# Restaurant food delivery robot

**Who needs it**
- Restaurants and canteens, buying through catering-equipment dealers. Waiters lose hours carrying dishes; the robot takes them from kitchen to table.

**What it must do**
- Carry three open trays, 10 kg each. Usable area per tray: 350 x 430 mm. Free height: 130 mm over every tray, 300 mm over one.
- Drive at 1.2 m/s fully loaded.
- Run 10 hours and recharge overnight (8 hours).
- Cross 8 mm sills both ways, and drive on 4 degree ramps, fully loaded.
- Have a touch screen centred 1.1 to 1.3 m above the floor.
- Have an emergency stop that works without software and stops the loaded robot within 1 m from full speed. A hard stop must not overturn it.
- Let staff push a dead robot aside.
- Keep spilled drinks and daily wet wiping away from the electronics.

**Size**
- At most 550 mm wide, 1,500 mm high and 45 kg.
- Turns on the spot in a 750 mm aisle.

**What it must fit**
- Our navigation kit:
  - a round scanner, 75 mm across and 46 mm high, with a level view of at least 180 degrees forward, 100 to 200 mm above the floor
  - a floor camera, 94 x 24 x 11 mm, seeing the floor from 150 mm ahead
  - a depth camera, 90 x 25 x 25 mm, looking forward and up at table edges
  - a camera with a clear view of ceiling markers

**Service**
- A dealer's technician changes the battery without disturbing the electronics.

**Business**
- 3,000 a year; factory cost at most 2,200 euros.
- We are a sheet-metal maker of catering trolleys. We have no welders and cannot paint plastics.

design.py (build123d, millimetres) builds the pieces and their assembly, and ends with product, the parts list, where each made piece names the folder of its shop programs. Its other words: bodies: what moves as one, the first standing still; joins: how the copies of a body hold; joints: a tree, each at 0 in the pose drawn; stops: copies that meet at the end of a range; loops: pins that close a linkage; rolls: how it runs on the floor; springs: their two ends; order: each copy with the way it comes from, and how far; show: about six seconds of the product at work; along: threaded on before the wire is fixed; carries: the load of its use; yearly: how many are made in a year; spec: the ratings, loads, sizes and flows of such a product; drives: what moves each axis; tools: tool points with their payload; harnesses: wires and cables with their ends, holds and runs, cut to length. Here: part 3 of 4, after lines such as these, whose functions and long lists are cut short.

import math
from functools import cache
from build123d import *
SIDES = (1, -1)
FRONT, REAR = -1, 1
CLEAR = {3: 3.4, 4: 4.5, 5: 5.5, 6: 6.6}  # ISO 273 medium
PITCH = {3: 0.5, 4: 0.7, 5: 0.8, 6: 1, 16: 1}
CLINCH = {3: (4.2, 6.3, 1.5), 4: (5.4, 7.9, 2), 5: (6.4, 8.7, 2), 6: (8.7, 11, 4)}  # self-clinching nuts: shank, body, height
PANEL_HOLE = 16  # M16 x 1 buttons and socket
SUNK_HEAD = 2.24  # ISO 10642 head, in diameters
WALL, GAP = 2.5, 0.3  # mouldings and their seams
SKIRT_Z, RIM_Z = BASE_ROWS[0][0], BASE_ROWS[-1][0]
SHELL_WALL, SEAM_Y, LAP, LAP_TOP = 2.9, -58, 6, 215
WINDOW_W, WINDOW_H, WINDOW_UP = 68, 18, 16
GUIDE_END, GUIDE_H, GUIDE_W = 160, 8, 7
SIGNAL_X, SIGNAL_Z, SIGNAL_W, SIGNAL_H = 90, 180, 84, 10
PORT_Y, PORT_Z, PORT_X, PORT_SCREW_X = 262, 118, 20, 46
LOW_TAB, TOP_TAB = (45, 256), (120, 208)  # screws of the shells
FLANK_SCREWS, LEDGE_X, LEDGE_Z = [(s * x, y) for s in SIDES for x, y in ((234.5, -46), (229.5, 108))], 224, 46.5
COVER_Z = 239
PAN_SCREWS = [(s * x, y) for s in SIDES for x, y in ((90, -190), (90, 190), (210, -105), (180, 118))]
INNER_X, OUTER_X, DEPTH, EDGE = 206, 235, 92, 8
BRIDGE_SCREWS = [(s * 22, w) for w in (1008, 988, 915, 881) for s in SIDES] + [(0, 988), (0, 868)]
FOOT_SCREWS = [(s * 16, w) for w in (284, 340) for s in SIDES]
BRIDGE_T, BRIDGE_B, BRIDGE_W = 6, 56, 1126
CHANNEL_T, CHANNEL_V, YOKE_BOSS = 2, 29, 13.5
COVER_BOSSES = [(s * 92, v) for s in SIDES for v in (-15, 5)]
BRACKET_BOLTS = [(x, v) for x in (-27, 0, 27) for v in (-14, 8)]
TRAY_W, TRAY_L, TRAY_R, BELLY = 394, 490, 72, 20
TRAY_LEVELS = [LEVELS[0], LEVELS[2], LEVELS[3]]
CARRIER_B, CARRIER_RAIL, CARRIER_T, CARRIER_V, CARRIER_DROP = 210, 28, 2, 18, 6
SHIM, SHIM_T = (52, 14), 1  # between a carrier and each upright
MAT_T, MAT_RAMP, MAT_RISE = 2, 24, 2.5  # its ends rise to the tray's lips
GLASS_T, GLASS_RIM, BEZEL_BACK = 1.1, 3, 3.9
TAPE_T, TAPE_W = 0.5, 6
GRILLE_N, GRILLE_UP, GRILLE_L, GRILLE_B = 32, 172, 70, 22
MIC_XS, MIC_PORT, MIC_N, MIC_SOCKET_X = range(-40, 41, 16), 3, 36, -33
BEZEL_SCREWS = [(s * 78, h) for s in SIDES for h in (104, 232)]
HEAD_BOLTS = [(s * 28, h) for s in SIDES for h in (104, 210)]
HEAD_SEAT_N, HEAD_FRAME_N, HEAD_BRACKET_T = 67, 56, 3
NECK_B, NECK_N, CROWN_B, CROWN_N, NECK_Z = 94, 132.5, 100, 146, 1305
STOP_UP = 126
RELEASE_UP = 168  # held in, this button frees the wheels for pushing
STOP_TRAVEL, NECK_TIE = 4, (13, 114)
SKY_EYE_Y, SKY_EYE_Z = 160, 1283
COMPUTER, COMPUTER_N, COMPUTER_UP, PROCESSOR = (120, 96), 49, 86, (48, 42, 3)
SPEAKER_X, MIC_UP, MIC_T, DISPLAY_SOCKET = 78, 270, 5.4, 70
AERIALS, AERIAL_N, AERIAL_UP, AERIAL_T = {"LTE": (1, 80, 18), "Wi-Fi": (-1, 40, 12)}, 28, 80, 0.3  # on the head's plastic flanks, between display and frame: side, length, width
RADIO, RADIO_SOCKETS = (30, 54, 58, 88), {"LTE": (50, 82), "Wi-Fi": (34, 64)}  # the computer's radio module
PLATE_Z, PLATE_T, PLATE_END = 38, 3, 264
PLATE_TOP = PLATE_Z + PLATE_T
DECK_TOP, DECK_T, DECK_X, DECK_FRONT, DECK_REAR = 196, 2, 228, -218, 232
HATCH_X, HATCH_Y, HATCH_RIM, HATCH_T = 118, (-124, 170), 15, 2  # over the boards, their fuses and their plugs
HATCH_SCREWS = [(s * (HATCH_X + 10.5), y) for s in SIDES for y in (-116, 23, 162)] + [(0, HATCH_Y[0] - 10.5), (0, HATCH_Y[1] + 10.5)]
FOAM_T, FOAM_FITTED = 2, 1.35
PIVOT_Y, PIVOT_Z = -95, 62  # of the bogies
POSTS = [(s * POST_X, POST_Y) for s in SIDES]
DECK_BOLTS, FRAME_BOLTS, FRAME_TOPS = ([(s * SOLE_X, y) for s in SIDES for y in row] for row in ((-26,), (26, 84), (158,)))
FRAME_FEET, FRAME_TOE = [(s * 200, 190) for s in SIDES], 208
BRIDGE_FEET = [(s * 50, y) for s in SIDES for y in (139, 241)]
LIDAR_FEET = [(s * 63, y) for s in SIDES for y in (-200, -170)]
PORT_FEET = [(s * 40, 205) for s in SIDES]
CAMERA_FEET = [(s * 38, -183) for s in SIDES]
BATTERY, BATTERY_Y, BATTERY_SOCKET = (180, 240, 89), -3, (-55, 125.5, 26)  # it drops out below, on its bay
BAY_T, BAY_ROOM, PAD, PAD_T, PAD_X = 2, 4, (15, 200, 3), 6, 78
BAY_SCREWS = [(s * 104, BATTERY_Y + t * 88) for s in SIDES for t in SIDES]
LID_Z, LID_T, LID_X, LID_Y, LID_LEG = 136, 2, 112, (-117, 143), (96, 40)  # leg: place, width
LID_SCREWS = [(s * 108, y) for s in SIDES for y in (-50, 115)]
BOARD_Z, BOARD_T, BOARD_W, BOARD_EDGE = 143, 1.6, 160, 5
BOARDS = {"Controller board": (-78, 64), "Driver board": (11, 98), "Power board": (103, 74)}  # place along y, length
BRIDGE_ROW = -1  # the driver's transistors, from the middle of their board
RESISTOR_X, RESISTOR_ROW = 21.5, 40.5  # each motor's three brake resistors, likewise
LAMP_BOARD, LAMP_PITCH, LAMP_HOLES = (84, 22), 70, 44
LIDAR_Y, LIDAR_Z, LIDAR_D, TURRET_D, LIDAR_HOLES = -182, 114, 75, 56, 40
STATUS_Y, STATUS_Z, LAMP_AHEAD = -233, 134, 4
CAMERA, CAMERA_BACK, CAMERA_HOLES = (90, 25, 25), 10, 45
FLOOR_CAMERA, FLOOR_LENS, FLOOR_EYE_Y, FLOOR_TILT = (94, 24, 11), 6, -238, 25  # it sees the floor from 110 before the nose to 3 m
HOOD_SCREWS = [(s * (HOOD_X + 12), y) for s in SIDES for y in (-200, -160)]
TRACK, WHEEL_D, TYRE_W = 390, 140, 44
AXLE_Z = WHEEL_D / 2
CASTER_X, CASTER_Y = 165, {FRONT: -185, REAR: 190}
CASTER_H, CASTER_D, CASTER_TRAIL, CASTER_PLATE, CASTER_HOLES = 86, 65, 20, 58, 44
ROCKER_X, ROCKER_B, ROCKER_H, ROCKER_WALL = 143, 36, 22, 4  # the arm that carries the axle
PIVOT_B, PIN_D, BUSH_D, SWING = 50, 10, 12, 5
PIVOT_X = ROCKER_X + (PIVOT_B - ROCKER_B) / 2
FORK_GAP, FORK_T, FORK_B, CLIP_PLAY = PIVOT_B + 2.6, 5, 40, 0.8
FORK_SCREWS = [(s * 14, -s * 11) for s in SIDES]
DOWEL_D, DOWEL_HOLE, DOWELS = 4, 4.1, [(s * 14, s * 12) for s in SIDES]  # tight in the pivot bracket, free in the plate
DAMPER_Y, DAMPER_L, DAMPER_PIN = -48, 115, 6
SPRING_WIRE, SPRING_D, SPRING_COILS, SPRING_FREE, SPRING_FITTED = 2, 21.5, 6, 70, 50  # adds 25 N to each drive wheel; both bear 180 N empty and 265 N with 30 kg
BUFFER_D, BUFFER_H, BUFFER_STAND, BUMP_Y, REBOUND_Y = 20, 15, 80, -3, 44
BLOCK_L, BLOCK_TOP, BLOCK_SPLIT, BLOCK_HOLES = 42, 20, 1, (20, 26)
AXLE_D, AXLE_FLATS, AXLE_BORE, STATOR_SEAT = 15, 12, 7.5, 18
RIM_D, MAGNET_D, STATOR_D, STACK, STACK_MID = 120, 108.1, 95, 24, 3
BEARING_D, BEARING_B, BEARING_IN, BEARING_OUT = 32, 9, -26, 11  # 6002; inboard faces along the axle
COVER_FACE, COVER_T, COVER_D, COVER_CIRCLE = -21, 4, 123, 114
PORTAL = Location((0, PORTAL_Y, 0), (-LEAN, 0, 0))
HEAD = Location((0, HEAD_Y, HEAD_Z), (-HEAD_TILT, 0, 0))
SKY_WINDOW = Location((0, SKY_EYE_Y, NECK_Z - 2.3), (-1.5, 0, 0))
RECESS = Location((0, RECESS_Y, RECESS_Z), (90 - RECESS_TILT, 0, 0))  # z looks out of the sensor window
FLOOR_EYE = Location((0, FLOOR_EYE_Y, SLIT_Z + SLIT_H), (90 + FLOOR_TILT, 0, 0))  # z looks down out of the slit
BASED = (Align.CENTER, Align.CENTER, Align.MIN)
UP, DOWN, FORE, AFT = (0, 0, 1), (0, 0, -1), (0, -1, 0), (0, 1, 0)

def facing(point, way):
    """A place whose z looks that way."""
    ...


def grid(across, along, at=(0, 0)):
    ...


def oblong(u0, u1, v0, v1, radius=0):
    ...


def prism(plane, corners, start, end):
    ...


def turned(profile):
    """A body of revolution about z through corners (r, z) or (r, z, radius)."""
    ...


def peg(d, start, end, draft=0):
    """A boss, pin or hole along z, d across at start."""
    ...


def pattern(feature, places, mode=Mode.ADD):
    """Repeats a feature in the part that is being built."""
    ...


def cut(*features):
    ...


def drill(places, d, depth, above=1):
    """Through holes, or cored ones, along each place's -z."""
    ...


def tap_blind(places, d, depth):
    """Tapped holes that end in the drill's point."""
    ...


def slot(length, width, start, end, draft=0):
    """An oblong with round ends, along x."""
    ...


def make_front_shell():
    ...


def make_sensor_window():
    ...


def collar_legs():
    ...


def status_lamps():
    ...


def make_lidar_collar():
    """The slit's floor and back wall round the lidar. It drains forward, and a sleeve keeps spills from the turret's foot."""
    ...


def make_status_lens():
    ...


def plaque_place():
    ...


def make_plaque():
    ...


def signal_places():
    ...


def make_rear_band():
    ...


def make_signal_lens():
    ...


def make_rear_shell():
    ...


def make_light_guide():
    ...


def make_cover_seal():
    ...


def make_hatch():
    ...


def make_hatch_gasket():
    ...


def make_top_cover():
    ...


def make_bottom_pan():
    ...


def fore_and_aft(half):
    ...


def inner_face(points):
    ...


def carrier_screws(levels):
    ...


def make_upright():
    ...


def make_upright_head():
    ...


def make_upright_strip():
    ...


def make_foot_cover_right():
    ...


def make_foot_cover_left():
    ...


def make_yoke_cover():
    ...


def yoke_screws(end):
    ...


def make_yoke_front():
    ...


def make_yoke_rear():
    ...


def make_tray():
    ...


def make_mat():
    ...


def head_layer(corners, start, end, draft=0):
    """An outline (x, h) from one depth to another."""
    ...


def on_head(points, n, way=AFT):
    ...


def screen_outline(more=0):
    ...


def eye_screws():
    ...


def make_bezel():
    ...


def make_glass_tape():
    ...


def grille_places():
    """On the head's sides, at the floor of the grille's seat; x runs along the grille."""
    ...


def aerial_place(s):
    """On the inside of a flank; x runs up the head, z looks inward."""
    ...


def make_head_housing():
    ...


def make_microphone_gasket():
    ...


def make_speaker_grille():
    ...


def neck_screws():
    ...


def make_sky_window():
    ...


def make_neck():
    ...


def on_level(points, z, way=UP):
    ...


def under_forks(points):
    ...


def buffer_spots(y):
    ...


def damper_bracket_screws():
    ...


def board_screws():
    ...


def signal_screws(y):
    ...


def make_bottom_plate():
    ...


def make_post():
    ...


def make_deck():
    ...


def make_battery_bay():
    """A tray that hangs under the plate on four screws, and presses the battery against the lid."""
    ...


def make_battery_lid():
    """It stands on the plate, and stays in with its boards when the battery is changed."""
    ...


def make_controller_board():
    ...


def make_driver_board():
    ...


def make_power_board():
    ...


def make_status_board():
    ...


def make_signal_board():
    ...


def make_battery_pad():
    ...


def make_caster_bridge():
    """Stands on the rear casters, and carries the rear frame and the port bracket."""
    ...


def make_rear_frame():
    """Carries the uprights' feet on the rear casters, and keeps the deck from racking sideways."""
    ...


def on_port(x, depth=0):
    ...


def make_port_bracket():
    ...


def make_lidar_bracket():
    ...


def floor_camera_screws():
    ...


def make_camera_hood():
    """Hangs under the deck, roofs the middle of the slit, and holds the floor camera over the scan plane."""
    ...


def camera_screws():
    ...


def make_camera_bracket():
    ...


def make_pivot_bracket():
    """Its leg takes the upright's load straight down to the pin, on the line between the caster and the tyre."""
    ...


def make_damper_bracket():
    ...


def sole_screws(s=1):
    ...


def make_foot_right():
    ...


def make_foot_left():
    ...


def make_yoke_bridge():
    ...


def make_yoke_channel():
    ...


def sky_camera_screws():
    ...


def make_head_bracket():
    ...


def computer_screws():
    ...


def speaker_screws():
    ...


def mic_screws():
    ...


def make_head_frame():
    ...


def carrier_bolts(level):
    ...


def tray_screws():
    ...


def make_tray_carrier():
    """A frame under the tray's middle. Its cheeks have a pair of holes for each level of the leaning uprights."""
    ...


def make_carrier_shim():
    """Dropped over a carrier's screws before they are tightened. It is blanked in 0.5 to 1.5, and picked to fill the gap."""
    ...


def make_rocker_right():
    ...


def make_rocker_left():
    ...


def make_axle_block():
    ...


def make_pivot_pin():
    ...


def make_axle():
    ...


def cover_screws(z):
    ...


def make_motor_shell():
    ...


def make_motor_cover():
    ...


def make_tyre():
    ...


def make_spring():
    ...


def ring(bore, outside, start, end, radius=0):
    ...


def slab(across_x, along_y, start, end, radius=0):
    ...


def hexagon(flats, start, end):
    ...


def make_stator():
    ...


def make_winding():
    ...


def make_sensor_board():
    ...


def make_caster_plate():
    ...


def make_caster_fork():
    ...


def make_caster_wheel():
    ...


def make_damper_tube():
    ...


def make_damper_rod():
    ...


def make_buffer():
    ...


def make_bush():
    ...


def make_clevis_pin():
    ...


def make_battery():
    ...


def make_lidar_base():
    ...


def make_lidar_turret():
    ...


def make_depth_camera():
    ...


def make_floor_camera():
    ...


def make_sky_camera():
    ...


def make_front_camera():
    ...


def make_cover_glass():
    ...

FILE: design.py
def make_display():
    with BuildPart() as display:
        add(head_layer(screen_outline(4), BEZEL_BACK, BEZEL_BACK + 4))
        add(head_layer(screen_outline(-0.4), GLASS_T + 0.2, BEZEL_BACK))
        add(head_layer(oblong(-14, 14, DISPLAY_SOCKET, DISPLAY_SOCKET + 6), BEZEL_BACK + 4, BEZEL_BACK + 8))
    return display.part


def make_computer():
    x, low, high = COMPUTER[0] / 2, COMPUTER_UP - COMPUTER[1] / 2, COMPUTER_UP + COMPUTER[1] / 2
    face = COMPUTER_N - BOARD_T
    with BuildPart() as computer:
        add(head_layer(oblong(-x, x, low, high, 3), face, COMPUTER_N))
        pattern(slab(*PROCESSOR[:2], 0, PROCESSOR[2], 1), on_head([(0, COMPUTER_UP)], COMPUTER_N))  # its heat spreader faces the frame
        add(head_layer(oblong(*RADIO, 1), face - 2.5, face))  # radio module
        pattern(peg(2, 0, 3.7), on_head(RADIO_SOCKETS.values(), face, FORE))  # U.FL
        add(head_layer(oblong(9 - x, x - 9, high - 8, high), face - 7, face))  # row of sockets
        add(head_layer(oblong(-14, 14, low, low + 6), face - 3, face))
        drill(on_head(computer_screws(), COMPUTER_N), CLEAR[3], 3)
    return computer.part


def make_aerial(band):
    """A self-adhesive foil; its coax is soldered on under a blob of resin."""
    with BuildPart() as aerial:
        add(slab(*AERIALS[band][1:], 0, AERIAL_T, 1))
        add(slab(6, 4, AERIAL_T, 2.2, 1))
    return aerial.part


def make_speaker():
    """The box stands on its ears, and sounds toward +x."""
    with BuildPart() as speaker:
        add(slab(18, 68, 0, 32, 3))
        add(slab(12, 90, 0, 2, 4))
        cut(facing((9, 0, HEAD_FRAME_N - 2 - GRILLE_N), (1, 0, 0)) * slot(56, 15, 0.1, -2, 45))
        drill([(0, s * 40, 2) for s in SIDES], CLEAR[3], 3)
    return speaker.part


def make_microphones():
    with BuildPart() as array:
        add(slab(104, 12, 0, MIC_T, 2))
        drill([(x, 0, MIC_T) for x in MIC_XS], 1, 1)
        drill(on_level([(s * 48, 0) for s in SIDES], 0, DOWN), 3, 4.8)
    return array.part


def make_panel_body(length, bore, depth):
    """A 16 mm panel unit: flange on z = 0, threaded barrel below."""
    r = PANEL_HOLE / 2
    return turned([(0, -length), (r - 0.5, -length), (r - 0.5, -14), (r, -14), (r, 0), (9.8, 0), (9.8, 2, 0.6), (bore / 2, 2), (bore / 2, -depth), (0, -depth)])


def make_charge_socket():
    with BuildPart() as socket:
        add(make_panel_body(18, 12.4, 9))
        pattern(peg(2.4, -10, -1), [Rot(0, 0, a) * Pos(0, 3.2) for a in (0, 120, 240)])
    return socket.part


def make_stop_knob():
    return turned([(0, -4), (5.9, -4), (5.9, 2 + STOP_TRAVEL), (9, 2 + STOP_TRAVEL), (9, 14), (15, 16), (15, 24, 3), (0, 25)])


def make_dish(d):
    foot, well, rim = 0.28 * d, 0.38 * d, d / 2
    return turned([(0, 0), (foot, 0), (well, 14), (rim, 18), (rim, 21), (well - 1, 17.5), (foot - 1, 4), (0, 4)])


# ---------------------------------------------------------------- standard parts

def screw(d, length, head, key, tip=None):
    """Head on z = 0, shank toward -z; head is its outline from the shank outward and up."""
    top = head[-1][1]
    with BuildPart() as bolt:
        add(turned([(0, -length), *(tip or [(0.38 * d, -length), (d / 2, 0.12 * d - length)]), *head, (0, top)]))
        cut(hexagon(key, top - 0.4 * d, top + 1))
    return bolt.part


def make_button_screw(d, length):
    r, high = {3: 5.7, 4: 7.6, 5: 9.5}[d] / 2, 0.55 * d
    return screw(d, length, [(d / 2, 0), (r, 0), (r, 0.15 * high), (0.85 * r, 0.6 * high, 0.3 * d), (0.45 * r, high)], {3: 2, 4: 2.5, 5: 3}[d])


def make_cap_screw(d, length):
    return screw(d, length, [(d / 2, 0), (5, 0), (5, d - 0.5), (4.5, d)], 5)


def make_sunk_screw(d, length):
    r = SUNK_HEAD * d / 2
    return screw(d, length, [(d / 2, d / 2 - r), (r, 0)], {4: 2.5, 6: 4}[d])


def make_tapping_screw(d, length):
    return screw(d, length, [(d / 2, 0), (0.95 * d, 0), (0.95 * d, 0.48 * d), (0.63 * d, 0.83 * d)], 0.6 * d, [(0.1 * d, -length), (d / 2, 0.8 * d - length)])


def make_clinch_nut(d):
    shank, body, high = CLINCH[d]
    return turned([(d / 2, -0.9), (shank / 2, -0.9), (shank / 2, 0), (body / 2, 0), (body / 2, high), (d / 2, high)])


def make_spacer(d, flats, length):
    with BuildPart() as spacer:
        add(hexagon(flats, 0, length))
        add(peg(d, 0, -6))
        drill([(0, 0, length)], d, 9)
    return spacer.part


def make_long_spacer():
    with BuildPart() as spacer:
        add(hexagon(10, 0, BUFFER_STAND))
        tap_blind([facing((0, 0, BUFFER_STAND), UP), facing((0, 0, 0), DOWN)], 6, 16)
    return spacer.part


def make_dowel():
    with BuildPart() as dowel:
        Cylinder(DOWEL_D / 2, PLATE_T + FORK_T, align=BASED)
        chamfer(dowel.edges().filter_by(GeomType.CIRCLE), 0.3)
    return dowel.part


def make_nut(d, flats, length):
    with BuildPart() as nut:
        add(hexagon(flats, 0, length))
        drill([(0, 0, length)], d, length + 1)
    return nut.part


def make_clip(groove, outside, t):
    with BuildPart() as clip:
        add(ring(groove, outside, 0, t))
        cut(prism(Plane.XY, fore_and_aft([(0, 0.4 * groove), (outside, 0.45 * groove)]), -1, 2))
    return clip.part


# ---------------------------------------------------------------- where each copy stands

HAND = {1: "right", -1: "left"}
HERE = [Location()]
BOTH_UPRIGHTS = [PORTAL * Rot(0, 0, a) for a in (0, 180)]
ALONG = tuple(Plane(PORTAL).z_dir)
PORTAL_AFT = tuple(Plane(PORTAL).y_dir)
HEAD_AFT, HEAD_UP = tuple(Plane(HEAD).y_dir), tuple(Plane(HEAD).z_dir)
BATTERY_Z = (PLATE_Z + LID_Z - BATTERY[2]) / 2
PADS = [(s * PAD_X, BATTERY_Y) for s in SIDES]
STOP, RELEASE = (HEAD * facing((0, NECK_N, h), AFT) for h in (STOP_UP, RELEASE_UP))
STRIP_X, STRIP_Y, STRIP_L = 226, 25, 100  # light strips
DISHES = [("Dinner plate", -102, -120, 2), ("Salad plate", 92, 26, 2), ("Dinner plate", -76, -112, 1)]  # x, y, tray


def back(way):
    return tuple(-c for c in way)


def moved(places, z, flip=False):
    return [p * Pos(0, 0, z) * Rot(180 * flip, 0, 0) for p in places]


def within(frame, places):
    return [frame * p for p in places]


def hub(s):
    """A drive wheel's frame: z outboard, x up."""
    return Plane((s * TRACK / 2, 0, AXLE_Z), x_dir=UP, z_dir=(s, 0, 0)).location


def caster(s, end):
    return Pos(s * CASTER_X, CASTER_Y[end], CASTER_H)


def running_gear(s):
    wheel, axis, out = hub(s), Pos(s * ROCKER_X, 0, AXLE_Z), (s, 0, 0)
    pivot = facing((s * PIVOT_X, PIVOT_Y, PIVOT_Z), out)
    eyes = [facing((s * (ROCKER_X + t * ROCKER_B / 2), DAMPER_Y, z), (s * t, 0, 0)) for t, z in ((-1, PIVOT_Z), (1, PIVOT_Z + DAMPER_L))]
    damper, plate = Pos(s * ROCKER_X, DAMPER_Y, PIVOT_Z), on_level(grid(CASTER_HOLES, CASTER_HOLES), -2.5, DOWN)
    rows = [
        ("axle", "Axle", [wheel]), ("stator", "Motor stator", [wheel]), ("winding", "Motor winding", [wheel]), ("sensor board", "Hall and encoder board", [wheel]),
        ("inboard inner ring", "Bearing inner ring", moved([wheel], BEARING_IN)), ("inboard outer ring", "Bearing outer ring", moved([wheel], BEARING_IN)),
        ("outboard inner ring", "Bearing inner ring", moved([wheel], BEARING_OUT)), ("outboard outer ring", "Bearing outer ring", moved([wheel], BEARING_OUT)),
        ("motor shell", "Motor shell", [wheel]), ("magnets", "Motor rotor", [wheel]), ("tyre", "Tyre", [wheel]), ("motor cover", "Motor cover", [wheel]), ("encoder ring", "Encoder ring", [wheel]),
        ("cover screws", "Screw M3x10", within(wheel, cover_screws(COVER_FACE))),
        ("rocker", f"Rocker {HAND[s]}", HERE), ("bushes", "Pivot bush", moved([pivot, *moved([pivot], 0, True)], PIVOT_B / 2)),
        ("block", "Axle block", [axis]), ("block screws", "Screw M6x30", within(axis, on_level(grid(*BLOCK_HOLES), BLOCK_TOP))),
        ("pivot bracket", "Pivot bracket", [Location((s * PIVOT_X, PIVOT_Y, PIVOT_Z), 90 - 90 * s)]), ("pivot pin", "Pivot pin", [pivot]),
        ("dowels", "Dowel 4x8", within(Pos(s * PIVOT_X, PIVOT_Y), on_level(DOWELS, PLATE_Z))),
        ("pivot clips", "Pivot clip", moved([pivot, *moved([pivot], 0, True)], (FORK_GAP + CLIP_PLAY) / 2 + FORK_T + 0.02)),
        ("damper bracket", "Damper bracket", moved([damper], DAMPER_L, True)), ("damper tube", "Damper tube", [damper]), ("damper rod", "Damper rod", [damper]),
        ("spring", "Suspension spring", moved([damper], (DAMPER_L - SPRING_FITTED) / 2)),
        ("lower pin", "Damper pin", eyes[:1]), ("lower clip", "Damper clip", moved([eyes[0] * Rot(0, 0, -90 * s)], -ROCKER_B - CLIP_PLAY - 0.02, True)),
        ("upper pin", "Damper pin", eyes[1:]), ("upper clip", "Damper clip", moved(eyes[1:], -ROCKER_B - CLIP_PLAY - 0.02, True)),
        ("damper bracket nuts", "Clinch nut M4", on_level([p for p in damper_bracket_screws() if p[0] * s > 0], DECK_TOP - DECK_T - PLATE_T, DOWN)),
        ("rear caster nuts", "Clinch nut M5", within(caster(s, REAR), moved(plate, -2.5 - PLATE_T, True)))]
    for end, name in ((FRONT, "front"), (REAR, "rear")):
        place = caster(s, end)
        rows += [(f"{name} caster plate", "Caster plate", [place]), (f"{name} caster fork", "Caster fork", [place]),
                 (f"{name} caster wheel", "Caster wheel", [place * facing((0, CASTER_TRAIL, CASTER_D / 2 - CASTER_H), (1, 0, 0))]), (f"{name} caster screws", "Screw M5x12 with thread lock", within(place, plate))]
    return [(f"{HAND[s]} {job}", piece, places) for job, piece, places in rows]


# Job, piece, places
LAYOUT = [
    ("plate", "Bottom plate", HERE), ("posts", "Post", on_level(POSTS, PLATE_TOP)), ("post screws", "Screw M6x16", on_level(POSTS, PLATE_Z, DOWN)),
    *running_gear(1), *running_gear(-1),
    ("plate nuts", "Clinch nut M4", on_level(LID_SCREWS + BRIDGE_FEET + LIDAR_FEET, PLATE_Z, DOWN) + on_level(BAY_SCREWS + PAN_SCREWS + grid(2 * LOW_TAB[0], 2 * LOW_TAB[1]), PLATE_TOP)),
    ("plate nuts", "Clinch nut M6", on_level(buffer_spots(REBOUND_Y), PLATE_Z, DOWN)), ("rebound buffers", "Rubber buffer", on_level(buffer_spots(REBOUND_Y), PLATE_TOP)),
    ("buffer stands", "Spacer M6x80", on_level(buffer_spots(BUMP_Y), DECK_TOP - DECK_T, DOWN)), ("bump buffers", "Rubber buffer", on_level(buffer_spots(BUMP_Y), DECK_TOP - DECK_T - BUFFER_STAND, DOWN)),

    ("buffer screws", "Screw M6x16", on_level(buffer_spots(BUMP_Y), DECK_TOP)), ("suspension screws", "Screw M5x8 with thread lock", on_level(under_forks(FORK_SCREWS), PLATE_Z, DOWN)),
    ("rear frame", "Rear frame", HERE), ("rear frame nuts", "Clinch nut M6", on_level(FRAME_BOLTS, DECK_TOP - DECK_T - PLATE_T, DOWN)),
    ("rear frame nuts", "Clinch nut M5", on_level(FRAME_TOPS, DECK_TOP - DECK_T - PLATE_T, DOWN)),
    ("rear frame screws", "Screw M5x12 with thread lock", on_level(FRAME_FEET, CASTER_H + 2 * PLATE_T)), ("deck screws", "Screw M5x8 with thread lock", on_level(FRAME_TOPS, DECK_TOP)),
    ("rear bridge", "Caster bridge", HERE), ("rear bridge nuts", "Clinch nut M5", on_level(FRAME_FEET, CASTER_H, DOWN)), ("rear bridge nuts", "Clinch nut M4", on_level(PORT_FEET, CASTER_H, DOWN)),
    ("caster bridge screws", "Screw M4x10", on_level(BRIDGE_FEET, PLATE_TOP + PLATE_T)),
    ("bay", "Battery bay", HERE), ("bay screws", "Screw M4x10", on_level(BAY_SCREWS, PLATE_Z - BAY_T, DOWN)),
    ("lower pads", "Battery pad", on_level(PADS, PLATE_Z)), ("battery", "Battery", on_level([(0, BATTERY_Y)], BATTERY_Z)),
    ("upper pads", "Battery pad", on_level(PADS, LID_Z - PAD_T)), ("lid", "Battery lid", HERE), ("lid screws", "Screw M4x10", on_level(LID_SCREWS, PLATE_TOP + LID_T)),
    ("lid standoffs", "Standoff M3x7", on_level(board_screws(), LID_Z)), ("driver pad", "Driver thermal pad", on_level([(0, BOARDS["Driver board"][0] + BRIDGE_ROW)], LID_Z + LID_T)),
    ("resistor pads", "Resistor thermal pad", on_level([(s * RESISTOR_X, BOARDS["Driver board"][0] + RESISTOR_ROW) for s in SIDES], LID_Z + LID_T)),
    *((name.lower(), name, on_level([(0, y)], BOARD_Z)) for name, (y, _) in BOARDS.items()), ("board screws", "Screw M3x6", on_level(board_screws(), BOARD_Z + BOARD_T)),
    ("lidar bracket", "Lidar bracket", HERE), ("lidar bracket screws", "Screw M4x10", on_level(LIDAR_FEET, PLATE_TOP + PLATE_T)),
    ("lidar base", "Lidar base", on_level([(0, LIDAR_Y)], LIDAR_Z)), ("lidar", "Lidar", on_level([(0, LIDAR_Y)], LIDAR_Z)),
    ("lidar screws", "Screw M3x8", on_level(grid(LIDAR_HOLES, LIDAR_HOLES, (0, LIDAR_Y)), LIDAR_Z - PLATE_T, DOWN)),
    ("status spacers", "Spacer M3x20", on_level([(s * LAMP_HOLES / 2, STATUS_Y) for s in SIDES], LIDAR_Z)), ("status board", "Status lamp board", on_level([(0, STATUS_Y)], STATUS_Z)),
    ("status screws", "Screw M3x6", on_level([(s * LAMP_HOLES / 2, STATUS_Y) for s in SIDES], STATUS_Z + BOARD_T)),
    ("collar", "Lidar collar", HERE), ("status lenses", "Status lamp lens", [Pos(*p) for p in status_lamps()]), ("collar screws", "Tapping screw 2.9x9.5", on_level(collar_legs(), LIDAR_Z - PLATE_T, DOWN)),
    ("hood", "Floor camera hood", HERE), ("hood nuts", "Clinch nut M4", on_level(HOOD_SCREWS, DECK_TOP - 2 * DECK_T, DOWN)), ("hood screws", "Screw M4x8", on_level(HOOD_SCREWS, DECK_TOP)),
    ("floor camera", "Floor camera", [FLOOR_EYE]), ("floor camera screws", "Screw M3x6", floor_camera_screws()),
    ("port bracket", "Port bracket", HERE), ("port bracket screws", "Screw M4x8", on_level(PORT_FEET, CASTER_H + PLATE_T + DECK_T)),
    ("charge socket", "Charge socket", [on_port(-PORT_X)]), ("power button", "Power button", [on_port(PORT_X)]), ("power plunger", "Power button plunger", [on_port(PORT_X)]),
    ("port nuts", "Panel nut", moved([on_port(s * PORT_X) for s in SIDES], -DECK_T, True)), ("port bracket nuts", "Clinch nut M4", moved([on_port(s * PORT_SCREW_X) for s in SIDES], -DECK_T, True)),
    ("light strips", "Light strip", on_level([(s * STRIP_X, STRIP_Y) for s in SIDES], PLATE_TOP)),
    ("deck", "Deck", HERE), ("deck nuts", "Clinch nut M6", on_level(DECK_BOLTS, DECK_TOP - DECK_T, DOWN)), ("damper bracket screws", "Screw M4x8", on_level(damper_bracket_screws(), DECK_TOP)),
    ("small deck nuts", "Clinch nut M4", on_level(grid(2 * TOP_TAB[0], 2 * TOP_TAB[1]) + CAMERA_FEET, DECK_TOP - DECK_T, DOWN)),
    ("signal standoffs", "Standoff M3x7", signal_screws(DECK_REAR - DECK_T)), ("signal screws", "Screw M3x6", signal_screws(DECK_REAR + 5 + BOARD_T)),
    ("signal boards", "Turn signal board", [facing((s * SIGNAL_X, DECK_REAR + 5, SIGNAL_Z), AFT) for s in SIDES]),
    ("camera bracket", "Camera bracket", HERE), ("camera bracket screws", "Screw M4x8", on_level(CAMERA_FEET, DECK_TOP + DECK_T)),
    ("depth camera", "Depth camera", [RECESS * Pos(0, WINDOW_UP, -CAMERA_BACK)]), ("camera screws", "Screw M3x6", camera_screws()),
    ("right foot", "Upright foot right", HERE), ("left foot", "Upright foot left", HERE), ("sole screws", "Sunk screw M6x20", sole_screws(1) + sole_screws(-1)),
    ("top cover", "Top cover", HERE), ("cover seal", "Top cover seal", HERE), ("right foot cover", "Foot cover right", HERE), ("left foot cover", "Foot cover left", HERE),
    ("hatch gasket", "Hatch gasket", [Pos(0, 0, COVER_Z - HATCH_T - FOAM_FITTED)]), ("hatch", "Service hatch", [Pos(0, 0, COVER_Z - HATCH_T)]),
    ("hatch screws", "Tapping screw 2.9x9.5", on_level(HATCH_SCREWS, COVER_Z)),
    ("uprights", "Upright", BOTH_UPRIGHTS), ("upright heads", "Upright head", BOTH_UPRIGHTS), ("strips", "Upright strip", BOTH_UPRIGHTS), ("bridge", "Yoke bridge", [PORTAL]),
    ("bridge screws", "Sunk screw M4x12", [u * p for u in BOTH_UPRIGHTS for p in inner_face(BRIDGE_SCREWS)]),
    ("foot screws", "Sunk screw M6x20", [u * p for u in BOTH_UPRIGHTS for p in inner_face(FOOT_SCREWS)]),
    ("channel", "Yoke channel", [PORTAL]), ("channel nuts", "Clinch nut M4", within(PORTAL, moved(yoke_screws(REAR), -CHANNEL_T, True))), ("yoke cover", "Yoke cover", [PORTAL]),
    ("yoke cover screws", "Tapping screw 3.9x19", within(PORTAL, on_level(COVER_BOSSES, BRIDGE_W - BRIDGE_T - CHANNEL_T, DOWN))),
    ("head bracket", "Head bracket", HERE), ("head bracket nuts", "Clinch nut M5", within(PORTAL, on_level(BRACKET_BOLTS, BRIDGE_W + HEAD_BRACKET_T))),
    ("head bracket nuts", "Clinch nut M4", within(HEAD, on_head(neck_screws(), HEAD_SEAT_N, FORE))),
    ("head bracket screws", "Screw M5x16", within(PORTAL, on_level(BRACKET_BOLTS, BRIDGE_W - BRIDGE_T - CHANNEL_T, DOWN))),
    ("yoke front", "Yoke front shell", [PORTAL]), ("yoke front screws", "Tapping screw 3.9x13", within(PORTAL, moved(yoke_screws(FRONT), -CHANNEL_T, True))),
    ("yoke rear", "Yoke rear shell", [PORTAL]), ("yoke rear screws", "Screw M4x8", within(PORTAL, moved(yoke_screws(REAR), WALL))),
    ("housing", "Head housing", [HEAD]), ("grilles", "Speaker grille", within(HEAD, grille_places())), ("head frame", "Head frame", [HEAD]),
    *((f"{band} aerial", f"{band} aerial", [HEAD * aerial_place(s)]) for band, (s, *_) in AERIALS.items()),
    ("head nuts", "Clinch nut M4", within(HEAD, on_head(HEAD_BOLTS, HEAD_FRAME_N - 2, FORE))), ("head screws", "Screw M4x20", within(HEAD, on_head(HEAD_BOLTS, HEAD_SEAT_N + HEAD_BRACKET_T))),
    ("computer standoffs", "Standoff M3x7", within(HEAD, on_head(computer_screws(), HEAD_FRAME_N, FORE))),
    ("computer pad", "Computer thermal pad", within(HEAD, on_head([(0, COMPUTER_UP)], HEAD_FRAME_N - 2, FORE))), ("computer", "Computer", [HEAD]),
    ("computer screws", "Screw M3x6", within(HEAD, on_head(computer_screws(), COMPUTER_N - BOARD_T, FORE))),
    ("speakers", "Speaker", [HEAD * facing((s * SPEAKER_X, HEAD_FRAME_N - 2, GRILLE_UP), FORE) * Rot(0, 0, 90 - 90 * s) for s in SIDES]),
    ("speaker screws", "Screw M3x6", within(HEAD, on_head(speaker_screws(), HEAD_FRAME_N - 4, FORE))), ("speaker nuts", "Clinch nut M3", within(HEAD, on_head(speaker_screws(), HEAD_FRAME_N))),
    ("microphones", "Microphone array", [HEAD * Pos(0, MIC_N, MIC_UP)]), ("microphone screws", "Screw M3x6", within(HEAD, mic_screws())),
    ("microphone gasket", "Microphone gasket", [HEAD * Pos(0, MIC_N, MIC_UP + MIC_T)]),
    ("bezel", "Head bezel", [HEAD]), ("glass tape", "Glass tape", [HEAD * facing((0, GLASS_T + TAPE_T, 0), FORE)]), ("glass", "Cover glass", [HEAD]),
    ("display", "Display", [HEAD]), ("front camera", "Front camera", [HEAD]),
    ("front camera screws", "Tapping screw 2.2x6.5", within(HEAD, on_head(eye_screws(), BEZEL_BACK + 7.2))),
    ("bezel screws", "Tapping screw 2.9x9.5", within(HEAD, on_head(BEZEL_SCREWS, BEZEL_BACK + 10 + WALL))),
    ("sky camera", "Ceiling camera", on_level([(0, SKY_EYE_Y)], SKY_EYE_Z)), ("sky camera screws", "Screw M3x8", on_level(sky_camera_screws(), SKY_EYE_Z + 4)),
    ("neck spacers", "Spacer M4x60", within(HEAD, on_head(neck_screws(), HEAD_SEAT_N + HEAD_BRACKET_T))), ("neck", "Neck", HERE), ("sky window", "Ceiling camera window", [SKY_WINDOW]),
    ("neck screws", "Screw M4x8", within(HEAD, on_head(neck_screws(), NECK_N))),
    ("stop button", "Emergency stop button", [STOP]), ("stop knob", "Emergency stop knob", [STOP]), ("stop nut", "Panel nut", moved([STOP], -WALL, True)),
    ("release button", "Brake release button", [RELEASE]), ("release plunger", "Brake release plunger", [RELEASE]), ("release nut", "Panel nut", moved([RELEASE], -WALL, True)),
    ("band", "Rear band", HERE), ("lenses", "Turn signal lens", signal_places()), ("rear shell", "Rear shell", HERE),
    ("light guides", "Light guide", [Pos(0, 0, SKIRT_Z), Location((0, 0, SKIRT_Z + GUIDE_H), (0, 180, 0))]),
    ("front shell", "Front shell", HERE), ("sensor window", "Sensor window", HERE), ("plaque tape", "Plaque tape", moved([plaque_place()], -0.3)), ("plaque", "Plaque", moved([plaque_place()], 0.7)),
    ("shell screws", "Screw M4x10", [*on_level(grid(2 * LOW_TAB[0], 2 * LOW_TAB[1]), SKIRT_Z + 0.28, DOWN), *(on_port(s * PORT_SCREW_X, -SHELL_WALL) for s in SIDES)]),
    ("flank screws", "Tapping screw 3.9x13", on_level(FLANK_SCREWS, PLATE_Z, DOWN)), ("top screws", "Screw M4x10", on_level(grid(2 * TOP_TAB[0], 2 * TOP_TAB[1]), DECK_TOP + SHELL_WALL + WALL)),
    ("screw caps", "Screw cap", on_level(grid(2 * TOP_TAB[0], 2 * TOP_TAB[1]), COVER_Z - 0.8)),
    ("pan", "Bottom pan", HERE), ("pan screws", "Screw M4x10", on_level(PAN_SCREWS, PLATE_Z - WALL, DOWN)),
    *(row for k, z in enumerate(TRAY_LEVELS) for row in (
        (f"carrier {k}", "Tray carrier", [Pos(0, 0, z)]), (f"carrier screws {k}", "Screw M5x12 with thread lock", carrier_bolts(z)), (f"tray {k}", "Tray", [Pos(0, 0, z)]),
        (f"shims {k}", "Carrier shim", [u * Plane((INNER_X - SHIM_T, 0, carrier_screws([z])[0][1]), x_dir=AFT, z_dir=(1, 0, 0)).location for u in BOTH_UPRIGHTS]),
        (f"carrier nuts {k}", "Clinch nut M4", within(Pos(0, 0, z), on_level(tray_screws(), -BELLY - CARRIER_T, DOWN))),
        (f"tray screws {k}", "Screw M4x8", within(Pos(0, 0, z), on_level(tray_screws(), WALL - BELLY))), (f"mat {k}", "Tray mat", [Pos(0, 0, z)]))),
    *(("dishes", dish, [Pos(x, y, TRAY_LEVELS[k] + MAT_T)]) for dish, x, y, k in DISHES),
]

PLACES, COPIES = {}, {}
for job_name, piece_name, job_places in LAYOUT:
    for job_place in job_places:
        PLACES.setdefault(piece_name, []).append(job_place)
        COPIES.setdefault(job_name, {})[f"{piece_name}-{len(PLACES[piece_name])}"] = job_place


def placed(piece, shape):
    return [place * shape for place in PLACES[piece]]


def copies(*jobs):
    return [name for job in jobs for name in COPIES[job]]


def the(job):
    return copies(job)[0]


if __name__ == "__main__":
    assembly = Compound(children=[
        *placed("Bottom plate", make_bottom_plate()),  # Bottom plate
        *placed("Post", make_post()),  # Post
        *placed("Deck", make_deck()),  # Deck
        *placed("Battery bay", make_battery_bay()),  # Battery bay
        *placed("Battery lid", make_battery_lid()),  # Battery lid
        *placed("Battery pad", make_battery_pad()),  # Battery pad
        *placed("Caster bridge", make_caster_bridge()),  # Caster bridge
        *placed("Rear frame", make_rear_frame()),  # Rear frame
        *placed("Port bracket", make_port_bracket()),  # Port bracket
        *placed("Lidar bracket", make_lidar_bracket()),  # Lidar bracket
        *placed("Camera bracket", make_camera_bracket()),  # Camera bracket
        *placed("Pivot bracket", make_pivot_bracket()),  # Pivot bracket
        *placed("Damper bracket", make_damper_bracket()),  # Damper bracket
        *placed("Rocker right", make_rocker_right()),  # Rocker right
        *placed("Rocker left", make_rocker_left()),  # Rocker left
        *placed("Axle block", make_axle_block()),  # Axle block
        *placed("Pivot pin", make_pivot_pin()),  # Pivot pin
        *placed("Suspension spring", make_spring()),  # Suspension spring
        *placed("Axle", make_axle()),  # Axle
        *placed("Motor shell", make_motor_shell()),  # Motor shell
        *placed("Motor cover", make_motor_cover()),  # Motor cover
        *placed("Tyre", make_tyre()),  # Tyre
        *placed("Controller board", make_controller_board()),  # Controller board
        *placed("Driver board", make_driver_board()),  # Driver board
        *placed("Power board", make_power_board()),  # Power board
        *placed("Status lamp board", make_status_board()),  # Status lamp board
        *placed("Turn signal board", make_signal_board()),  # Turn signal board
        *placed("Upright foot right", make_foot_right()),  # Upright foot right
        *placed("Upright foot left", make_foot_left()),  # Upright foot left
        *placed("Front shell", make_front_shell()),  # Front shell
        *placed("Rear shell", make_rear_shell()),  # Rear shell
        *placed("Rear band", make_rear_band()),  # Rear band
        *placed("Top cover", make_top_cover()),  # Top cover
        *placed("Service hatch", make_hatch()),  # Service hatch
        *placed("Hatch gasket", make_hatch_gasket()),  # Hatch gasket
        *placed("Bottom pan", make_bottom_pan()),  # Bottom pan
        *placed("Sensor window", make_sensor_window()),  # Sensor window
        *placed("Plaque", make_plaque()),  # Plaque
        *placed("Turn signal lens", make_signal_lens()),  # Turn signal lens
        *placed("Light guide", make_light_guide()),  # Light guide
        *placed("Foot cover right", make_foot_cover_right()),  # Foot cover right
        *placed("Foot cover left", make_foot_cover_left()),  # Foot cover left
        *placed("Upright", make_upright()),  # Upright
        *placed("Upright head", make_upright_head()),  # Upright head
        *placed("Upright strip", make_upright_strip()),  # Upright strip
        *placed("Yoke bridge", make_yoke_bridge()),  # Yoke bridge
        *placed("Yoke channel", make_yoke_channel()),  # Yoke channel
        *placed("Yoke cover", make_yoke_cover()),  # Yoke cover
        *placed("Yoke front shell", make_yoke_front()),  # Yoke front shell
        *placed("Yoke rear shell", make_yoke_rear()),  # Yoke rear shell
        *placed("Head bracket", make_head_bracket()),  # Head bracket
        *placed("Head frame", make_head_frame()),  # Head frame
        *placed("Head housing", make_head_housing()),  # Head housing
        *placed("Head bezel", make_bezel()),  # Head bezel
        *placed("Glass tape", make_glass_tape()),  # Glass tape
        *placed("Microphone gasket", make_microphone_gasket()),  # Microphone gasket
        *placed("Speaker grille", make_speaker_grille()),  # Speaker grille
        *placed("Neck", make_neck()),  # Neck
        *placed("Ceiling camera window", make_sky_window()),  # Ceiling camera window
        *placed("Tray carrier", make_tray_carrier()),  # Tray carrier
        *placed("Tray", make_tray()),  # Tray
        *placed("Tray mat", make_mat()),  # Tray mat
        *placed("Carrier shim", make_carrier_shim()),  # Carrier shim
        *placed("Floor camera hood", make_camera_hood()),  # Floor camera hood
        *placed("Lidar collar", make_lidar_collar()),  # Lidar collar
        *placed("Status lamp lens", make_status_lens()),  # Status lamp lens
        *placed("Motor stator", make_stator()),  # Motor stator
        *placed("Motor winding", make_winding()),  # Motor winding
        *placed("Hall and encoder board", make_sensor_board()),  # Hall and encoder board
        *placed("Motor rotor", ring(STATOR_D + 1, MAGNET_D - 0.1, STACK_MID - STACK / 2, STACK_MID + STACK / 2)),  # Motor rotor
        *placed("Encoder ring", ring(68, 80, COVER_FACE + COVER_T, COVER_FACE + COVER_T + 1.4)),  # Encoder ring
        *placed("Bearing inner ring", ring(AXLE_D, 20.4, 0, BEARING_B)),  # Bearing inner ring
        *placed("Bearing outer ring", ring(20.5, BEARING_D, 0, BEARING_B)),  # Bearing outer ring
        *placed("Pivot bush", make_bush()),  # Pivot bush
        *placed("Pivot clip", make_clip(8, 16, 1)),  # Pivot clip
        *placed("Damper clip", make_clip(5, 11, 0.7)),  # Damper clip
        *placed("Damper pin", make_clevis_pin()),  # Damper pin
        *placed("Damper tube", make_damper_tube()),  # Damper tube
        *placed("Damper rod", make_damper_rod()),  # Damper rod
        *placed("Rubber buffer", make_buffer()),  # Rubber buffer
        *placed("Caster plate", make_caster_plate()),  # Caster plate
        *placed("Caster fork", make_caster_fork()),  # Caster fork
        *placed("Caster wheel", make_caster_wheel()),  # Caster wheel
        *placed("Battery", make_battery()),  # Battery
        *placed("Driver thermal pad", slab(124, 18, 0, BOARD_Z - LID_Z - LID_T + 1)),  # Driver thermal pad
        *placed("Resistor thermal pad", slab(34, 16, 0, BOARD_Z - LID_Z - LID_T + 1)),  # Resistor thermal pad
        *placed("Computer thermal pad", slab(*PROCESSOR[:2], 0, HEAD_FRAME_N - 2 - COMPUTER_N - PROCESSOR[2] + 0.5)),  # Computer thermal pad
        *placed("Lidar base", make_lidar_base()),  # Lidar base
        *placed("Lidar", make_lidar_turret()),  # Lidar
        *placed("Depth camera", make_depth_camera()),  # Depth camera
        *placed("Floor camera", make_floor_camera()),  # Floor camera
        *placed("Ceiling camera", make_sky_camera()),  # Ceiling camera
        *placed("Front camera", make_front_camera()),  # Front camera
        *placed("Computer", make_computer()),  # Computer
        *placed("LTE aerial", make_aerial("LTE")),  # LTE aerial
        *placed("Wi-Fi aerial", make_aerial("Wi-Fi")),  # Wi-Fi aerial
        *placed("Display", make_display()),  # Display
        *placed("Cover glass", make_cover_glass()),  # Cover glass
        *placed("Speaker", make_speaker()),  # Speaker
        *placed("Microphone array", make_microphones()),  # Microphone array
        *placed("Light strip", slab(8, STRIP_L, 0, 2)),  # Light strip
        *placed("Charge socket", make_charge_socket()),  # Charge socket
        *placed("Power button", make_panel_body(22, 12, 6)),  # Power button
        *placed("Power button plunger", peg(11.8, -4, 2)),  # Power button plunger
        *placed("Brake release button", make_panel_body(22, 12, 6)),  # Brake release button
        *placed("Brake release plunger", peg(11.8, -4, 2)),  # Brake release plunger
        *placed("Emergency stop button", make_panel_body(26, 12, 4 + STOP_TRAVEL)),  # Emergency stop button
        *placed("Emergency stop knob", make_stop_knob()),  # Emergency stop knob
        *placed("Panel nut", make_nut(PANEL_HOLE, 19, 3)),  # Panel nut
        *placed("Plaque tape", slab(70, 40, 0, 1)),  # Plaque tape
        *placed("Top cover seal", make_cover_seal()),  # Top cover seal
        *placed("Screw cap", peg(12, 0, 0.8)),  # Screw cap
        *placed("Dinner plate", make_dish(260)),  # Dinner plate
        *placed("Salad plate", make_dish(220)),  # Salad plate
        *placed("Spacer M3x20", make_spacer(3, 5.5, 20)),  # Spacer M3x20
        *placed("Spacer M4x60", make_spacer(4, 7, 60)),  # Spacer M4x60
        *placed("Spacer M6x80", make_long_spacer()),  # Spacer M6x80
        *placed("Dowel 4x8", make_dowel()),  # Dowel 4x8
        *placed("Standoff M3x7", ring(3, CLINCH[3][0], 0, 7)),  # Standoff M3x7
        *placed("Clinch nut M3", make_clinch_nut(3)),  # Clinch nut M3
        *placed("Clinch nut M4", make_clinch_nut(4)),  # Clinch nut M4
        *placed("Clinch nut M5", make_clinch_nut(5)),  # Clinch nut M5
        *placed("Clinch nut M6", make_clinch_nut(6)),  # Clinch nut M6
        *placed("Screw M3x6", make_button_screw(3, 6)),  # Screw M3x6
        *placed("Screw M3x8", make_button_screw(3, 8)),  # Screw M3x8
        *placed("Screw M3x10", make_button_screw(3, 10)),  # Screw M3x10
        *placed("Screw M4x8", make_button_screw(4, 8)),  # Screw M4x8
        *placed("Screw M4x10", make_button_screw(4, 10)),  # Screw M4x10
        *placed("Screw M4x20", make_button_screw(4, 20)),  # Screw M4x20
        *placed("Screw M5x8 with thread lock", make_button_screw(5, 8)),  # Screw M5x8 with thread lock
        *placed("Screw M5x12 with thread lock", make_button_screw(5, 12)),  # Screw M5x12 with thread lock
        *placed("Screw M5x16", make_button_screw(5, 16)),  # Screw M5x16
        *placed("Screw M6x16", make_cap_screw(6, 16)),  # Screw M6x16
        *placed("Screw M6x30", make_cap_screw(6, 30)),  # Screw M6x30
        *placed("Sunk screw M4x12", make_sunk_screw(4, 12)),  # Sunk screw M4x12
        *placed("Sunk screw M6x20", make_sunk_screw(6, 20)),  # Sunk screw M6x20
        *placed("Tapping screw 2.2x6.5", make_tapping_screw(2.2, 6.5)),  # Tapping screw 2.2x6.5
        *placed("Tapping screw 2.9x9.5", make_tapping_screw(2.9, 9.5)),  # Tapping screw 2.9x9.5
        *placed("Tapping screw 3.9x13", make_tapping_screw(3.9, 13)),  # Tapping screw 3.9x13
        *placed("Tapping screw 3.9x19", make_tapping_screw(3.9, 19)),  # Tapping screw 3.9x19
    ])


# ---------------------------------------------------------------- the product

def threads(points, d, start, end, male=False):
    return [{"male": male, "d": d, "pitch": PITCH[d], "from": [x, y, start], "to": [x, y, end]} for x, y in points]


def spacer_threads(d, length):
    return threads([(0, 0)], d, 0, -6, True) + threads([(0, 0)], d, length, length - 9)


STEEL, STRONG_STEEL, SHEET_STEEL, SHEET_ALLOY, DIE_CAST, EXTRUDED = "mild steel S235", "structural steel S355", "steel DC01", "aluminium 5052-H32", "aluminium A380", "aluminium 6063-T6"
GREY, GREY_PAINT, WHITE, BLACK, CHARCOAL = "#636266 plastic", "#636266 paint", "#f2f1f3 plastic", "#101012 plastic", "#343336 plastic"
STATOR = "frameless hub motor stator 95 x 24, 24 V 150 W, with Hall sensors, encoder head and leads"
DAMPER = "oil damper, 115 between eyes, 20 of stroke, 4 N s/mm, with spring seats and spacer bushes"
CASTER = "swivel castor 65, ball race, plate 58 x 58, 50 kg"
LIDAR = "2D lidar scanner 5 V 2 W"
PUSH_BUTTON = "push button switch 16 mm, momentary, 36 V 2 A"
STOP_BUTTON = "emergency stop switch 16 mm, two closed contacts, turn to release, 30 V 3 A"
PANEL_THREAD = threads([(0, 0)], PANEL_HOLE, 0, -14, True)

PIECES = {
    "Bottom plate": {"folder": "bottom_plate", "material": STEEL, "finish": "zinc steel"},
    "Post": {"folder": "post", "material": "aluminium 6061-T6", "finish": "aluminium"},
    "Deck": {"folder": "deck", "material": SHEET_STEEL, "finish": "zinc steel"},
    "Battery bay": {"folder": "battery_bay", "material": SHEET_STEEL, "finish": "zinc steel"},
    "Battery lid": {"folder": "battery_lid", "material": SHEET_ALLOY, "finish": "aluminium"},
    "Battery pad": {"folder": "battery_pad", "material": "foam", "finish": "black foam"},
    "Caster bridge": {"folder": "caster_bridge", "material": STEEL, "finish": "zinc steel"},
    "Rear frame": {"folder": "rear_frame", "material": SHEET_ALLOY, "finish": "aluminium"},
    "Port bracket": {"folder": "port_bracket", "material": SHEET_STEEL, "finish": "zinc steel"},
    "Lidar bracket": {"folder": "lidar_bracket", "material": SHEET_ALLOY, "finish": "aluminium"},
    "Camera bracket": {"folder": "camera_bracket", "material": SHEET_STEEL, "finish": "zinc steel"},
    "Pivot bracket": {"folder": "pivot_bracket", "material": STEEL, "finish": "zinc steel"},
    "Damper bracket": {"folder": "damper_bracket", "material": STEEL, "finish": "zinc steel"},
    "Rocker right": {"folder": "rocker_right", "material": DIE_CAST, "finish": "aluminium"},
    "Rocker left": {"folder": "rocker_left", "material": DIE_CAST, "finish": "aluminium"},
    "Axle block": {"folder": "axle_block", "material": "aluminium 6061-T6", "finish": "aluminium"},
    "Pivot pin": {"folder": "pivot_pin", "material": "steel C45", "finish": "blackened steel"},
    "Suspension spring": {"folder": "spring", "material": "spring steel", "finish": "blackened steel"},
    "Axle": {"folder": "axle", "material": "alloy steel 42CrMo4", "finish": "blackened steel"},
    "Motor shell": {"folder": "motor_shell", "material": DIE_CAST, "finish": "aluminium"},
    "Motor cover": {"folder": "motor_cover", "material": DIE_CAST, "finish": "aluminium"},
    "Tyre": {"folder": "tyre", "material": "rubber NR", "finish": "black rubber"},
    "Controller board": {"folder": "controller_board", "material": "FR4", "finish": "green"},
    "Driver board": {"folder": "driver_board", "material": "FR4", "finish": "green"},
    "Power board": {"folder": "power_board", "material": "FR4", "finish": "green"},
    "Status lamp board": {"folder": "status_board", "material": "FR4", "finish": "black"},
    "Turn signal board": {"folder": "signal_board", "material": "FR4", "finish": "green"},
    "Upright foot right": {"folder": "foot_right", "material": DIE_CAST, "finish": "aluminium"},
    "Upright foot left": {"folder": "foot_left", "material": DIE_CAST, "finish": "aluminium"},
    "Front shell": {"folder": "front_shell", "material": "PC-ABS", "finish": GREY},
    "Rear shell": {"folder": "rear_shell", "material": "PC-ABS", "finish": GREY},
    "Rear band": {"folder": "rear_band", "material": "PC-ABS", "finish": WHITE},
    "Top cover": {"folder": "top_cover", "material": "ABS", "finish": BLACK},
    "Service hatch": {"folder": "hatch", "material": SHEET_ALLOY, "finish": "#101012 paint"},
    "Hatch gasket": {"folder": "hatch_gasket", "material": "foam", "finish": "black foam"},
    "Bottom pan": {"folder": "bottom_pan", "material": "ABS", "finish": CHARCOAL},
    "Sensor window": {"folder": "sensor_window", "material": "PC", "finish": BLACK},
    "Plaque": {"folder": "plaque", "material": "brass C260", "finish": "brass"},
    "Turn signal lens": {"folder": "signal_lens", "material": "acrylic", "finish": "#d9822b plastic"},
    "Light guide": {"folder": "light_guide", "material": "acrylic", "finish": "#1c2230 plastic"},
    "Foot cover right": {"folder": "foot_cover_right", "material": "ABS", "finish": GREY},
    "Foot cover left": {"folder": "foot_cover_left", "material": "ABS", "finish": GREY},
    "Upright": {"folder": "upright", "material": EXTRUDED, "finish": GREY_PAINT},
    "Upright head": {"folder": "upright_head", "material": EXTRUDED, "finish": GREY_PAINT},
    "Upright strip": {"folder": "upright_strip", "material": "ABS", "finish": WHITE},
    "Yoke bridge": {"folder": "yoke_bridge", "material": SHEET_ALLOY, "finish": "aluminium"},
    "Yoke channel": {"folder": "yoke_channel", "material": SHEET_ALLOY, "finish": "aluminium"},
    "Yoke cover": {"folder": "yoke_cover", "material": "PC-ABS", "finish": WHITE},
    "Yoke front shell": {"folder": "yoke_front", "material": "PC-ABS", "finish": GREY},
    "Yoke rear shell": {"folder": "yoke_rear", "material": "PC-ABS", "finish": GREY},
    "Head bracket": {"folder": "head_bracket", "material": STRONG_STEEL, "finish": "zinc steel"},
    "Head frame": {"folder": "head_frame", "material": SHEET_ALLOY, "finish": "aluminium"},
    "Head housing": {"folder": "head_housing", "material": "PC-ABS", "finish": "#c9c9cc plastic"},
    "Head bezel": {"folder": "bezel", "material": "PC-ABS", "finish": BLACK},
    "Glass tape": {"folder": "glass_tape", "material": "foam", "finish": "black foam"},
    "Microphone gasket": {"folder": "microphone_gasket", "material": "foam", "finish": "black foam"},
    "Speaker grille": {"folder": "speaker_grille", "material": "ABS", "finish": CHARCOAL},
    "Neck": {"folder": "neck", "material": "PC-ABS", "finish": WHITE},
    "Ceiling camera window": {"folder": "sky_window", "material": "acrylic", "finish": BLACK},
    "Tray carrier": {"folder": "tray_carrier", "material": STRONG_STEEL, "finish": "dark grey paint"},
    "Tray": {"folder": "tray", "material": "PC-ABS", "finish": CHARCOAL},
    "Tray mat": {"folder": "mat", "material": "silicone", "finish": "#e0281e rubber"},
    "Carrier shim": {"folder": "carrier_shim", "material": SHEET_ALLOY, "finish": "aluminium"},
    "Floor camera hood": {"folder": "camera_hood", "material": SHEET_ALLOY, "finish": "#101012 paint"},
    "Lidar collar": {"folder": "lidar_collar", "material": "ABS", "finish": BLACK},
    "Status lamp lens": {"folder": "status_lens", "material": "acrylic", "finish": "#2f7fe8 plastic"},
    "Motor stator": {"bought": STATOR, "material": "electrical steel", "finish": "steel", "grams": 640},
    "Motor winding": {"bought": STATOR, "material": "copper", "finish": "copper", "grams": 260},
    "Hall and encoder board": {"bought": STATOR, "material": "FR4", "finish": "green plastic", "grams": 6},
    "Motor rotor": {"bought": "frameless outer rotor 108 x 24, 20 magnets in a steel ring", "material": "steel", "finish": "steel", "grams": 340},
    "Encoder ring": {"bought": "magnetic encoder ring 80 x 68, 1024 lines", "material": "ferrite", "finish": BLACK, "grams": 7},
    "Bearing inner ring": {"bought": "BEARING 6002"},
    "Bearing outer ring": {"bought": "BEARING 6002"},
    "Pivot bush": {"bought": "flanged plain bush 10 x 12 x 7", "material": "bronze", "finish": "bronze", "grams": 3},  # sold 0.05 over its H7 bore, drawn at 12
    "Pivot clip": {"bought": "DIN6799 8"},
    "Damper clip": {"bought": "DIN6799 5"},
    "Damper pin": {"bought": "grooved clevis pin 6 x 40", "material": "steel", "finish": "zinc steel", "grams": 10},
    "Damper tube": {"bought": DAMPER, "material": "aluminium", "finish": "blackened steel", "grams": 32},
    "Damper rod": {"bought": DAMPER, "material": "steel", "finish": "chrome", "grams": 28},
    "Rubber buffer": {"bought": "rubber buffer 20 x 15 on a steel plate with stud M6 x 10", "material": "rubber", "finish": "black rubber", "grams": 10, "threads": threads([(0, 0)], 6, 0, -10, True)},
    "Caster plate": {"bought": CASTER, "material": "steel", "finish": "zinc steel", "grams": 95},
    "Caster fork": {"bought": CASTER, "material": "steel", "finish": "zinc steel", "grams": 115},
    "Caster wheel": {"bought": CASTER, "material": "polyurethane", "finish": "grey rubber", "grams": 80},
    "Battery": {"bought": "lithium-ion battery 25.2 V 24 Ah with protection board and thermistor", "finish": "#2456a8 plastic", "grams": 4200},
    "Driver thermal pad": {"bought": "thermal gap pad 124 x 18 x 6", "material": "silicone", "finish": "grey rubber", "grams": 25},
    "Resistor thermal pad": {"bought": "thermal gap pad 34 x 16 x 6, 6 W/mK", "material": "silicone", "finish": "grey rubber", "grams": 8},
    "Computer thermal pad": {"bought": "thermal gap pad 48 x 42 x 2.5", "material": "silicone", "finish": "grey rubber", "grams": 12},
    "Lidar base": {"bought": LIDAR, "finish": BLACK, "grams": 130, "threads": threads(grid(LIDAR_HOLES, LIDAR_HOLES), 3, 0, 7)},
    "Lidar": {"bought": LIDAR, "finish": BLACK, "grams": 60},
    "Depth camera": {"bought": "depth camera 90 x 25 x 25, USB 5 V 2 W", "finish": "aluminium", "grams": 75, "threads": threads([(s * CAMERA_HOLES / 2, 0) for s in SIDES], 3, -CAMERA[2], 6 - CAMERA[2])},

    "Floor camera": {"bought": "time-of-flight depth camera 94 x 24 x 11, field 90 by 45 degrees, UART 5 V 1 W", "finish": BLACK, "grams": 30,
                     "threads": threads([(s * CAMERA_HOLES / 2, FLOOR_CAMERA[1] - 2 * FLOOR_LENS) for s in SIDES], 3, -FLOOR_CAMERA[2], 6 - FLOOR_CAMERA[2])},
    "Ceiling camera": {"bought": "infrared camera module, USB 5 V 1 W", "finish": BLACK, "grams": 14},
    "Front camera": {"bought": "camera module, USB 5 V 0.5 W", "finish": BLACK, "grams": 4},
    "Computer": {"bought": "eight-core single-board computer 12 V 10 W with Wi-Fi, LTE, CAN and amplifier", "finish": "green plastic", "grams": 110},
    "LTE aerial": {"bought": "self-adhesive flexible LTE antenna 698 to 2690 MHz, 80 x 18, with 1.13 coax and U.FL plug", "finish": BLACK, "grams": 1.5},
    "Wi-Fi aerial": {"bought": "self-adhesive flexible Wi-Fi antenna 2.4 and 5 GHz, 40 x 12, with 1.13 coax and U.FL plug", "finish": BLACK, "grams": 1},
    "Display": {"bought": "touch display 10.1 inch, 1200 x 1920, 4 W", "finish": "white plastic", "grams": 190},
    "Cover glass": {"bought": "toughened cover glass 1.1", "material": "glass", "finish": "clear", "grams": 130},
    "Speaker": {"bought": "box loudspeaker 4 ohm 3 W", "finish": BLACK, "grams": 40},
    "Microphone array": {"bought": "six-microphone array, USB 5 V", "finish": BLACK, "grams": 12, "threads": threads([(s * 48, 0) for s in SIDES], 3, 0, 4.8)},
    "Light strip": {"bought": "side-emitting RGB LED strip 12 V 1 W, self-adhesive, with leads", "finish": "white plastic", "grams": 3},
    "Charge socket": {"bought": "panel socket GX16, 3 poles, 7 A", "finish": "chrome", "grams": 12, "threads": PANEL_THREAD},  # the charger's plug joins pole 3 to minus
    "Power button": {"bought": PUSH_BUTTON, "finish": "chrome", "grams": 12, "threads": PANEL_THREAD},
    "Power button plunger": {"bought": PUSH_BUTTON, "finish": "chrome", "grams": 3},
    "Brake release button": {"bought": PUSH_BUTTON, "finish": "chrome", "grams": 12, "threads": PANEL_THREAD},
    "Brake release plunger": {"bought": PUSH_BUTTON, "finish": "chrome", "grams": 3},
    "Emergency stop button": {"bought": STOP_BUTTON, "finish": "yellow plastic", "grams": 14, "threads": PANEL_THREAD},
    "Emergency stop knob": {"bought": STOP_BUTTON, "finish": "red plastic", "grams": 8},
    "Panel nut": {"bought": "panel nut M16x1", "material": "brass", "finish": "chrome", "grams": 3, "threads": threads([(0, 0)], PANEL_HOLE, 0, 3)},
    "Plaque tape": {"bought": "double-sided foam tape 70 x 40", "material": "foam", "finish": "grey foam", "grams": 1},
    "Top cover seal": {"bought": "self-adhesive closed-cell EPDM foam tape, 6 wide and 3 thick, off the roll", "material": "foam", "finish": "black foam", "grams": 3},
    "Screw cap": {"bought": "self-adhesive screw cap 12", "material": "PVC", "finish": BLACK, "grams": 0.1},
    "Dinner plate": {"bought": "dinner plate 260", "material": "porcelain", "finish": "white plastic", "grams": 520, "prop": True},
    "Salad plate": {"bought": "salad plate 220", "material": "porcelain", "finish": "white plastic", "grams": 380, "prop": True},
    "Spacer M3x20": {"bought": "hexagon spacer M3 x 20", "material": "brass", "finish": "brass", "grams": 4, "threads": spacer_threads(3, 20)},
    "Spacer M4x60": {"bought": "hexagon spacer M4 x 60", "material": "brass", "finish": "brass", "grams": 20, "threads": spacer_threads(4, 60)},
    "Spacer M6x80": {"bought": "hexagon spacer M6 x 80", "material": "steel", "finish": "zinc steel", "grams": 50, "threads": threads([(0, 0)], 6, 0, 16) + threads([(0, 0)], 6, BUFFER_STAND, BUFFER_STAND - 16)},
    "Dowel 4x8": {"bought": "ISO2338 4x8"},
    "Standoff M3x7": {"bought": "STANDOFF M3x7"},
    "Clinch nut M3": {"bought": "CLINCH M3"},
    "Clinch nut M4": {"bought": "CLINCH M4"},
    "Clinch nut M5": {"bought": "CLINCH M5"},
    "Clinch nut M6": {"bought": "CLINCH M6"},
    # Machine screws are bought with a locking patch (DIN 267-28), those "with thread lock" with a locking adhesive (DIN 267-27)
    "Screw M3x6": {"bought": "ISO7380 M3x6"},
    "Screw M3x8": {"bought": "ISO7380 M3x8"},
    "Screw M3x10": {"bought": "ISO7380 M3x10"},
    "Screw M4x8": {"bought": "ISO7380 M4x8"},
    "Screw M4x10": {"bought": "ISO7380 M4x10"},
    "Screw M4x20": {"bought": "ISO7380 M4x20"},
    "Screw M5x8 with thread lock": {"bought": "ISO7380 M5x8"},
    "Screw M5x12 with thread lock": {"bought": "ISO7380 M5x12"},
    "Screw M5x16": {"bought": "ISO7380 M5x16"},
    "Screw M6x16": {"bought": "ISO4762 M6x16"},
    "Screw M6x30": {"bought": "ISO4762 M6x30"},  # tightened crosswise to 4 N m
    "Sunk screw M4x12": {"bought": "ISO10642 M4x12", "finish": "blackened steel"},
    "Sunk screw M6x20": {"bought": "ISO10642 M6x20", "finish": "blackened steel"},
    "Tapping screw 2.2x6.5": {"bought": "TAPPING 2.2x6.5"},
    "Tapping screw 2.9x9.5": {"bought": "TAPPING 2.9x9.5"},
    "Tapping screw 3.9x13": {"bought": "TAPPING 3.9x13"},
    "Tapping screw 3.9x19": {"bought": "TAPPING 3.9x19"},
}


def joined(how, base, *jobs):
    return [[name, the(base), how] for name in copies(*jobs)]
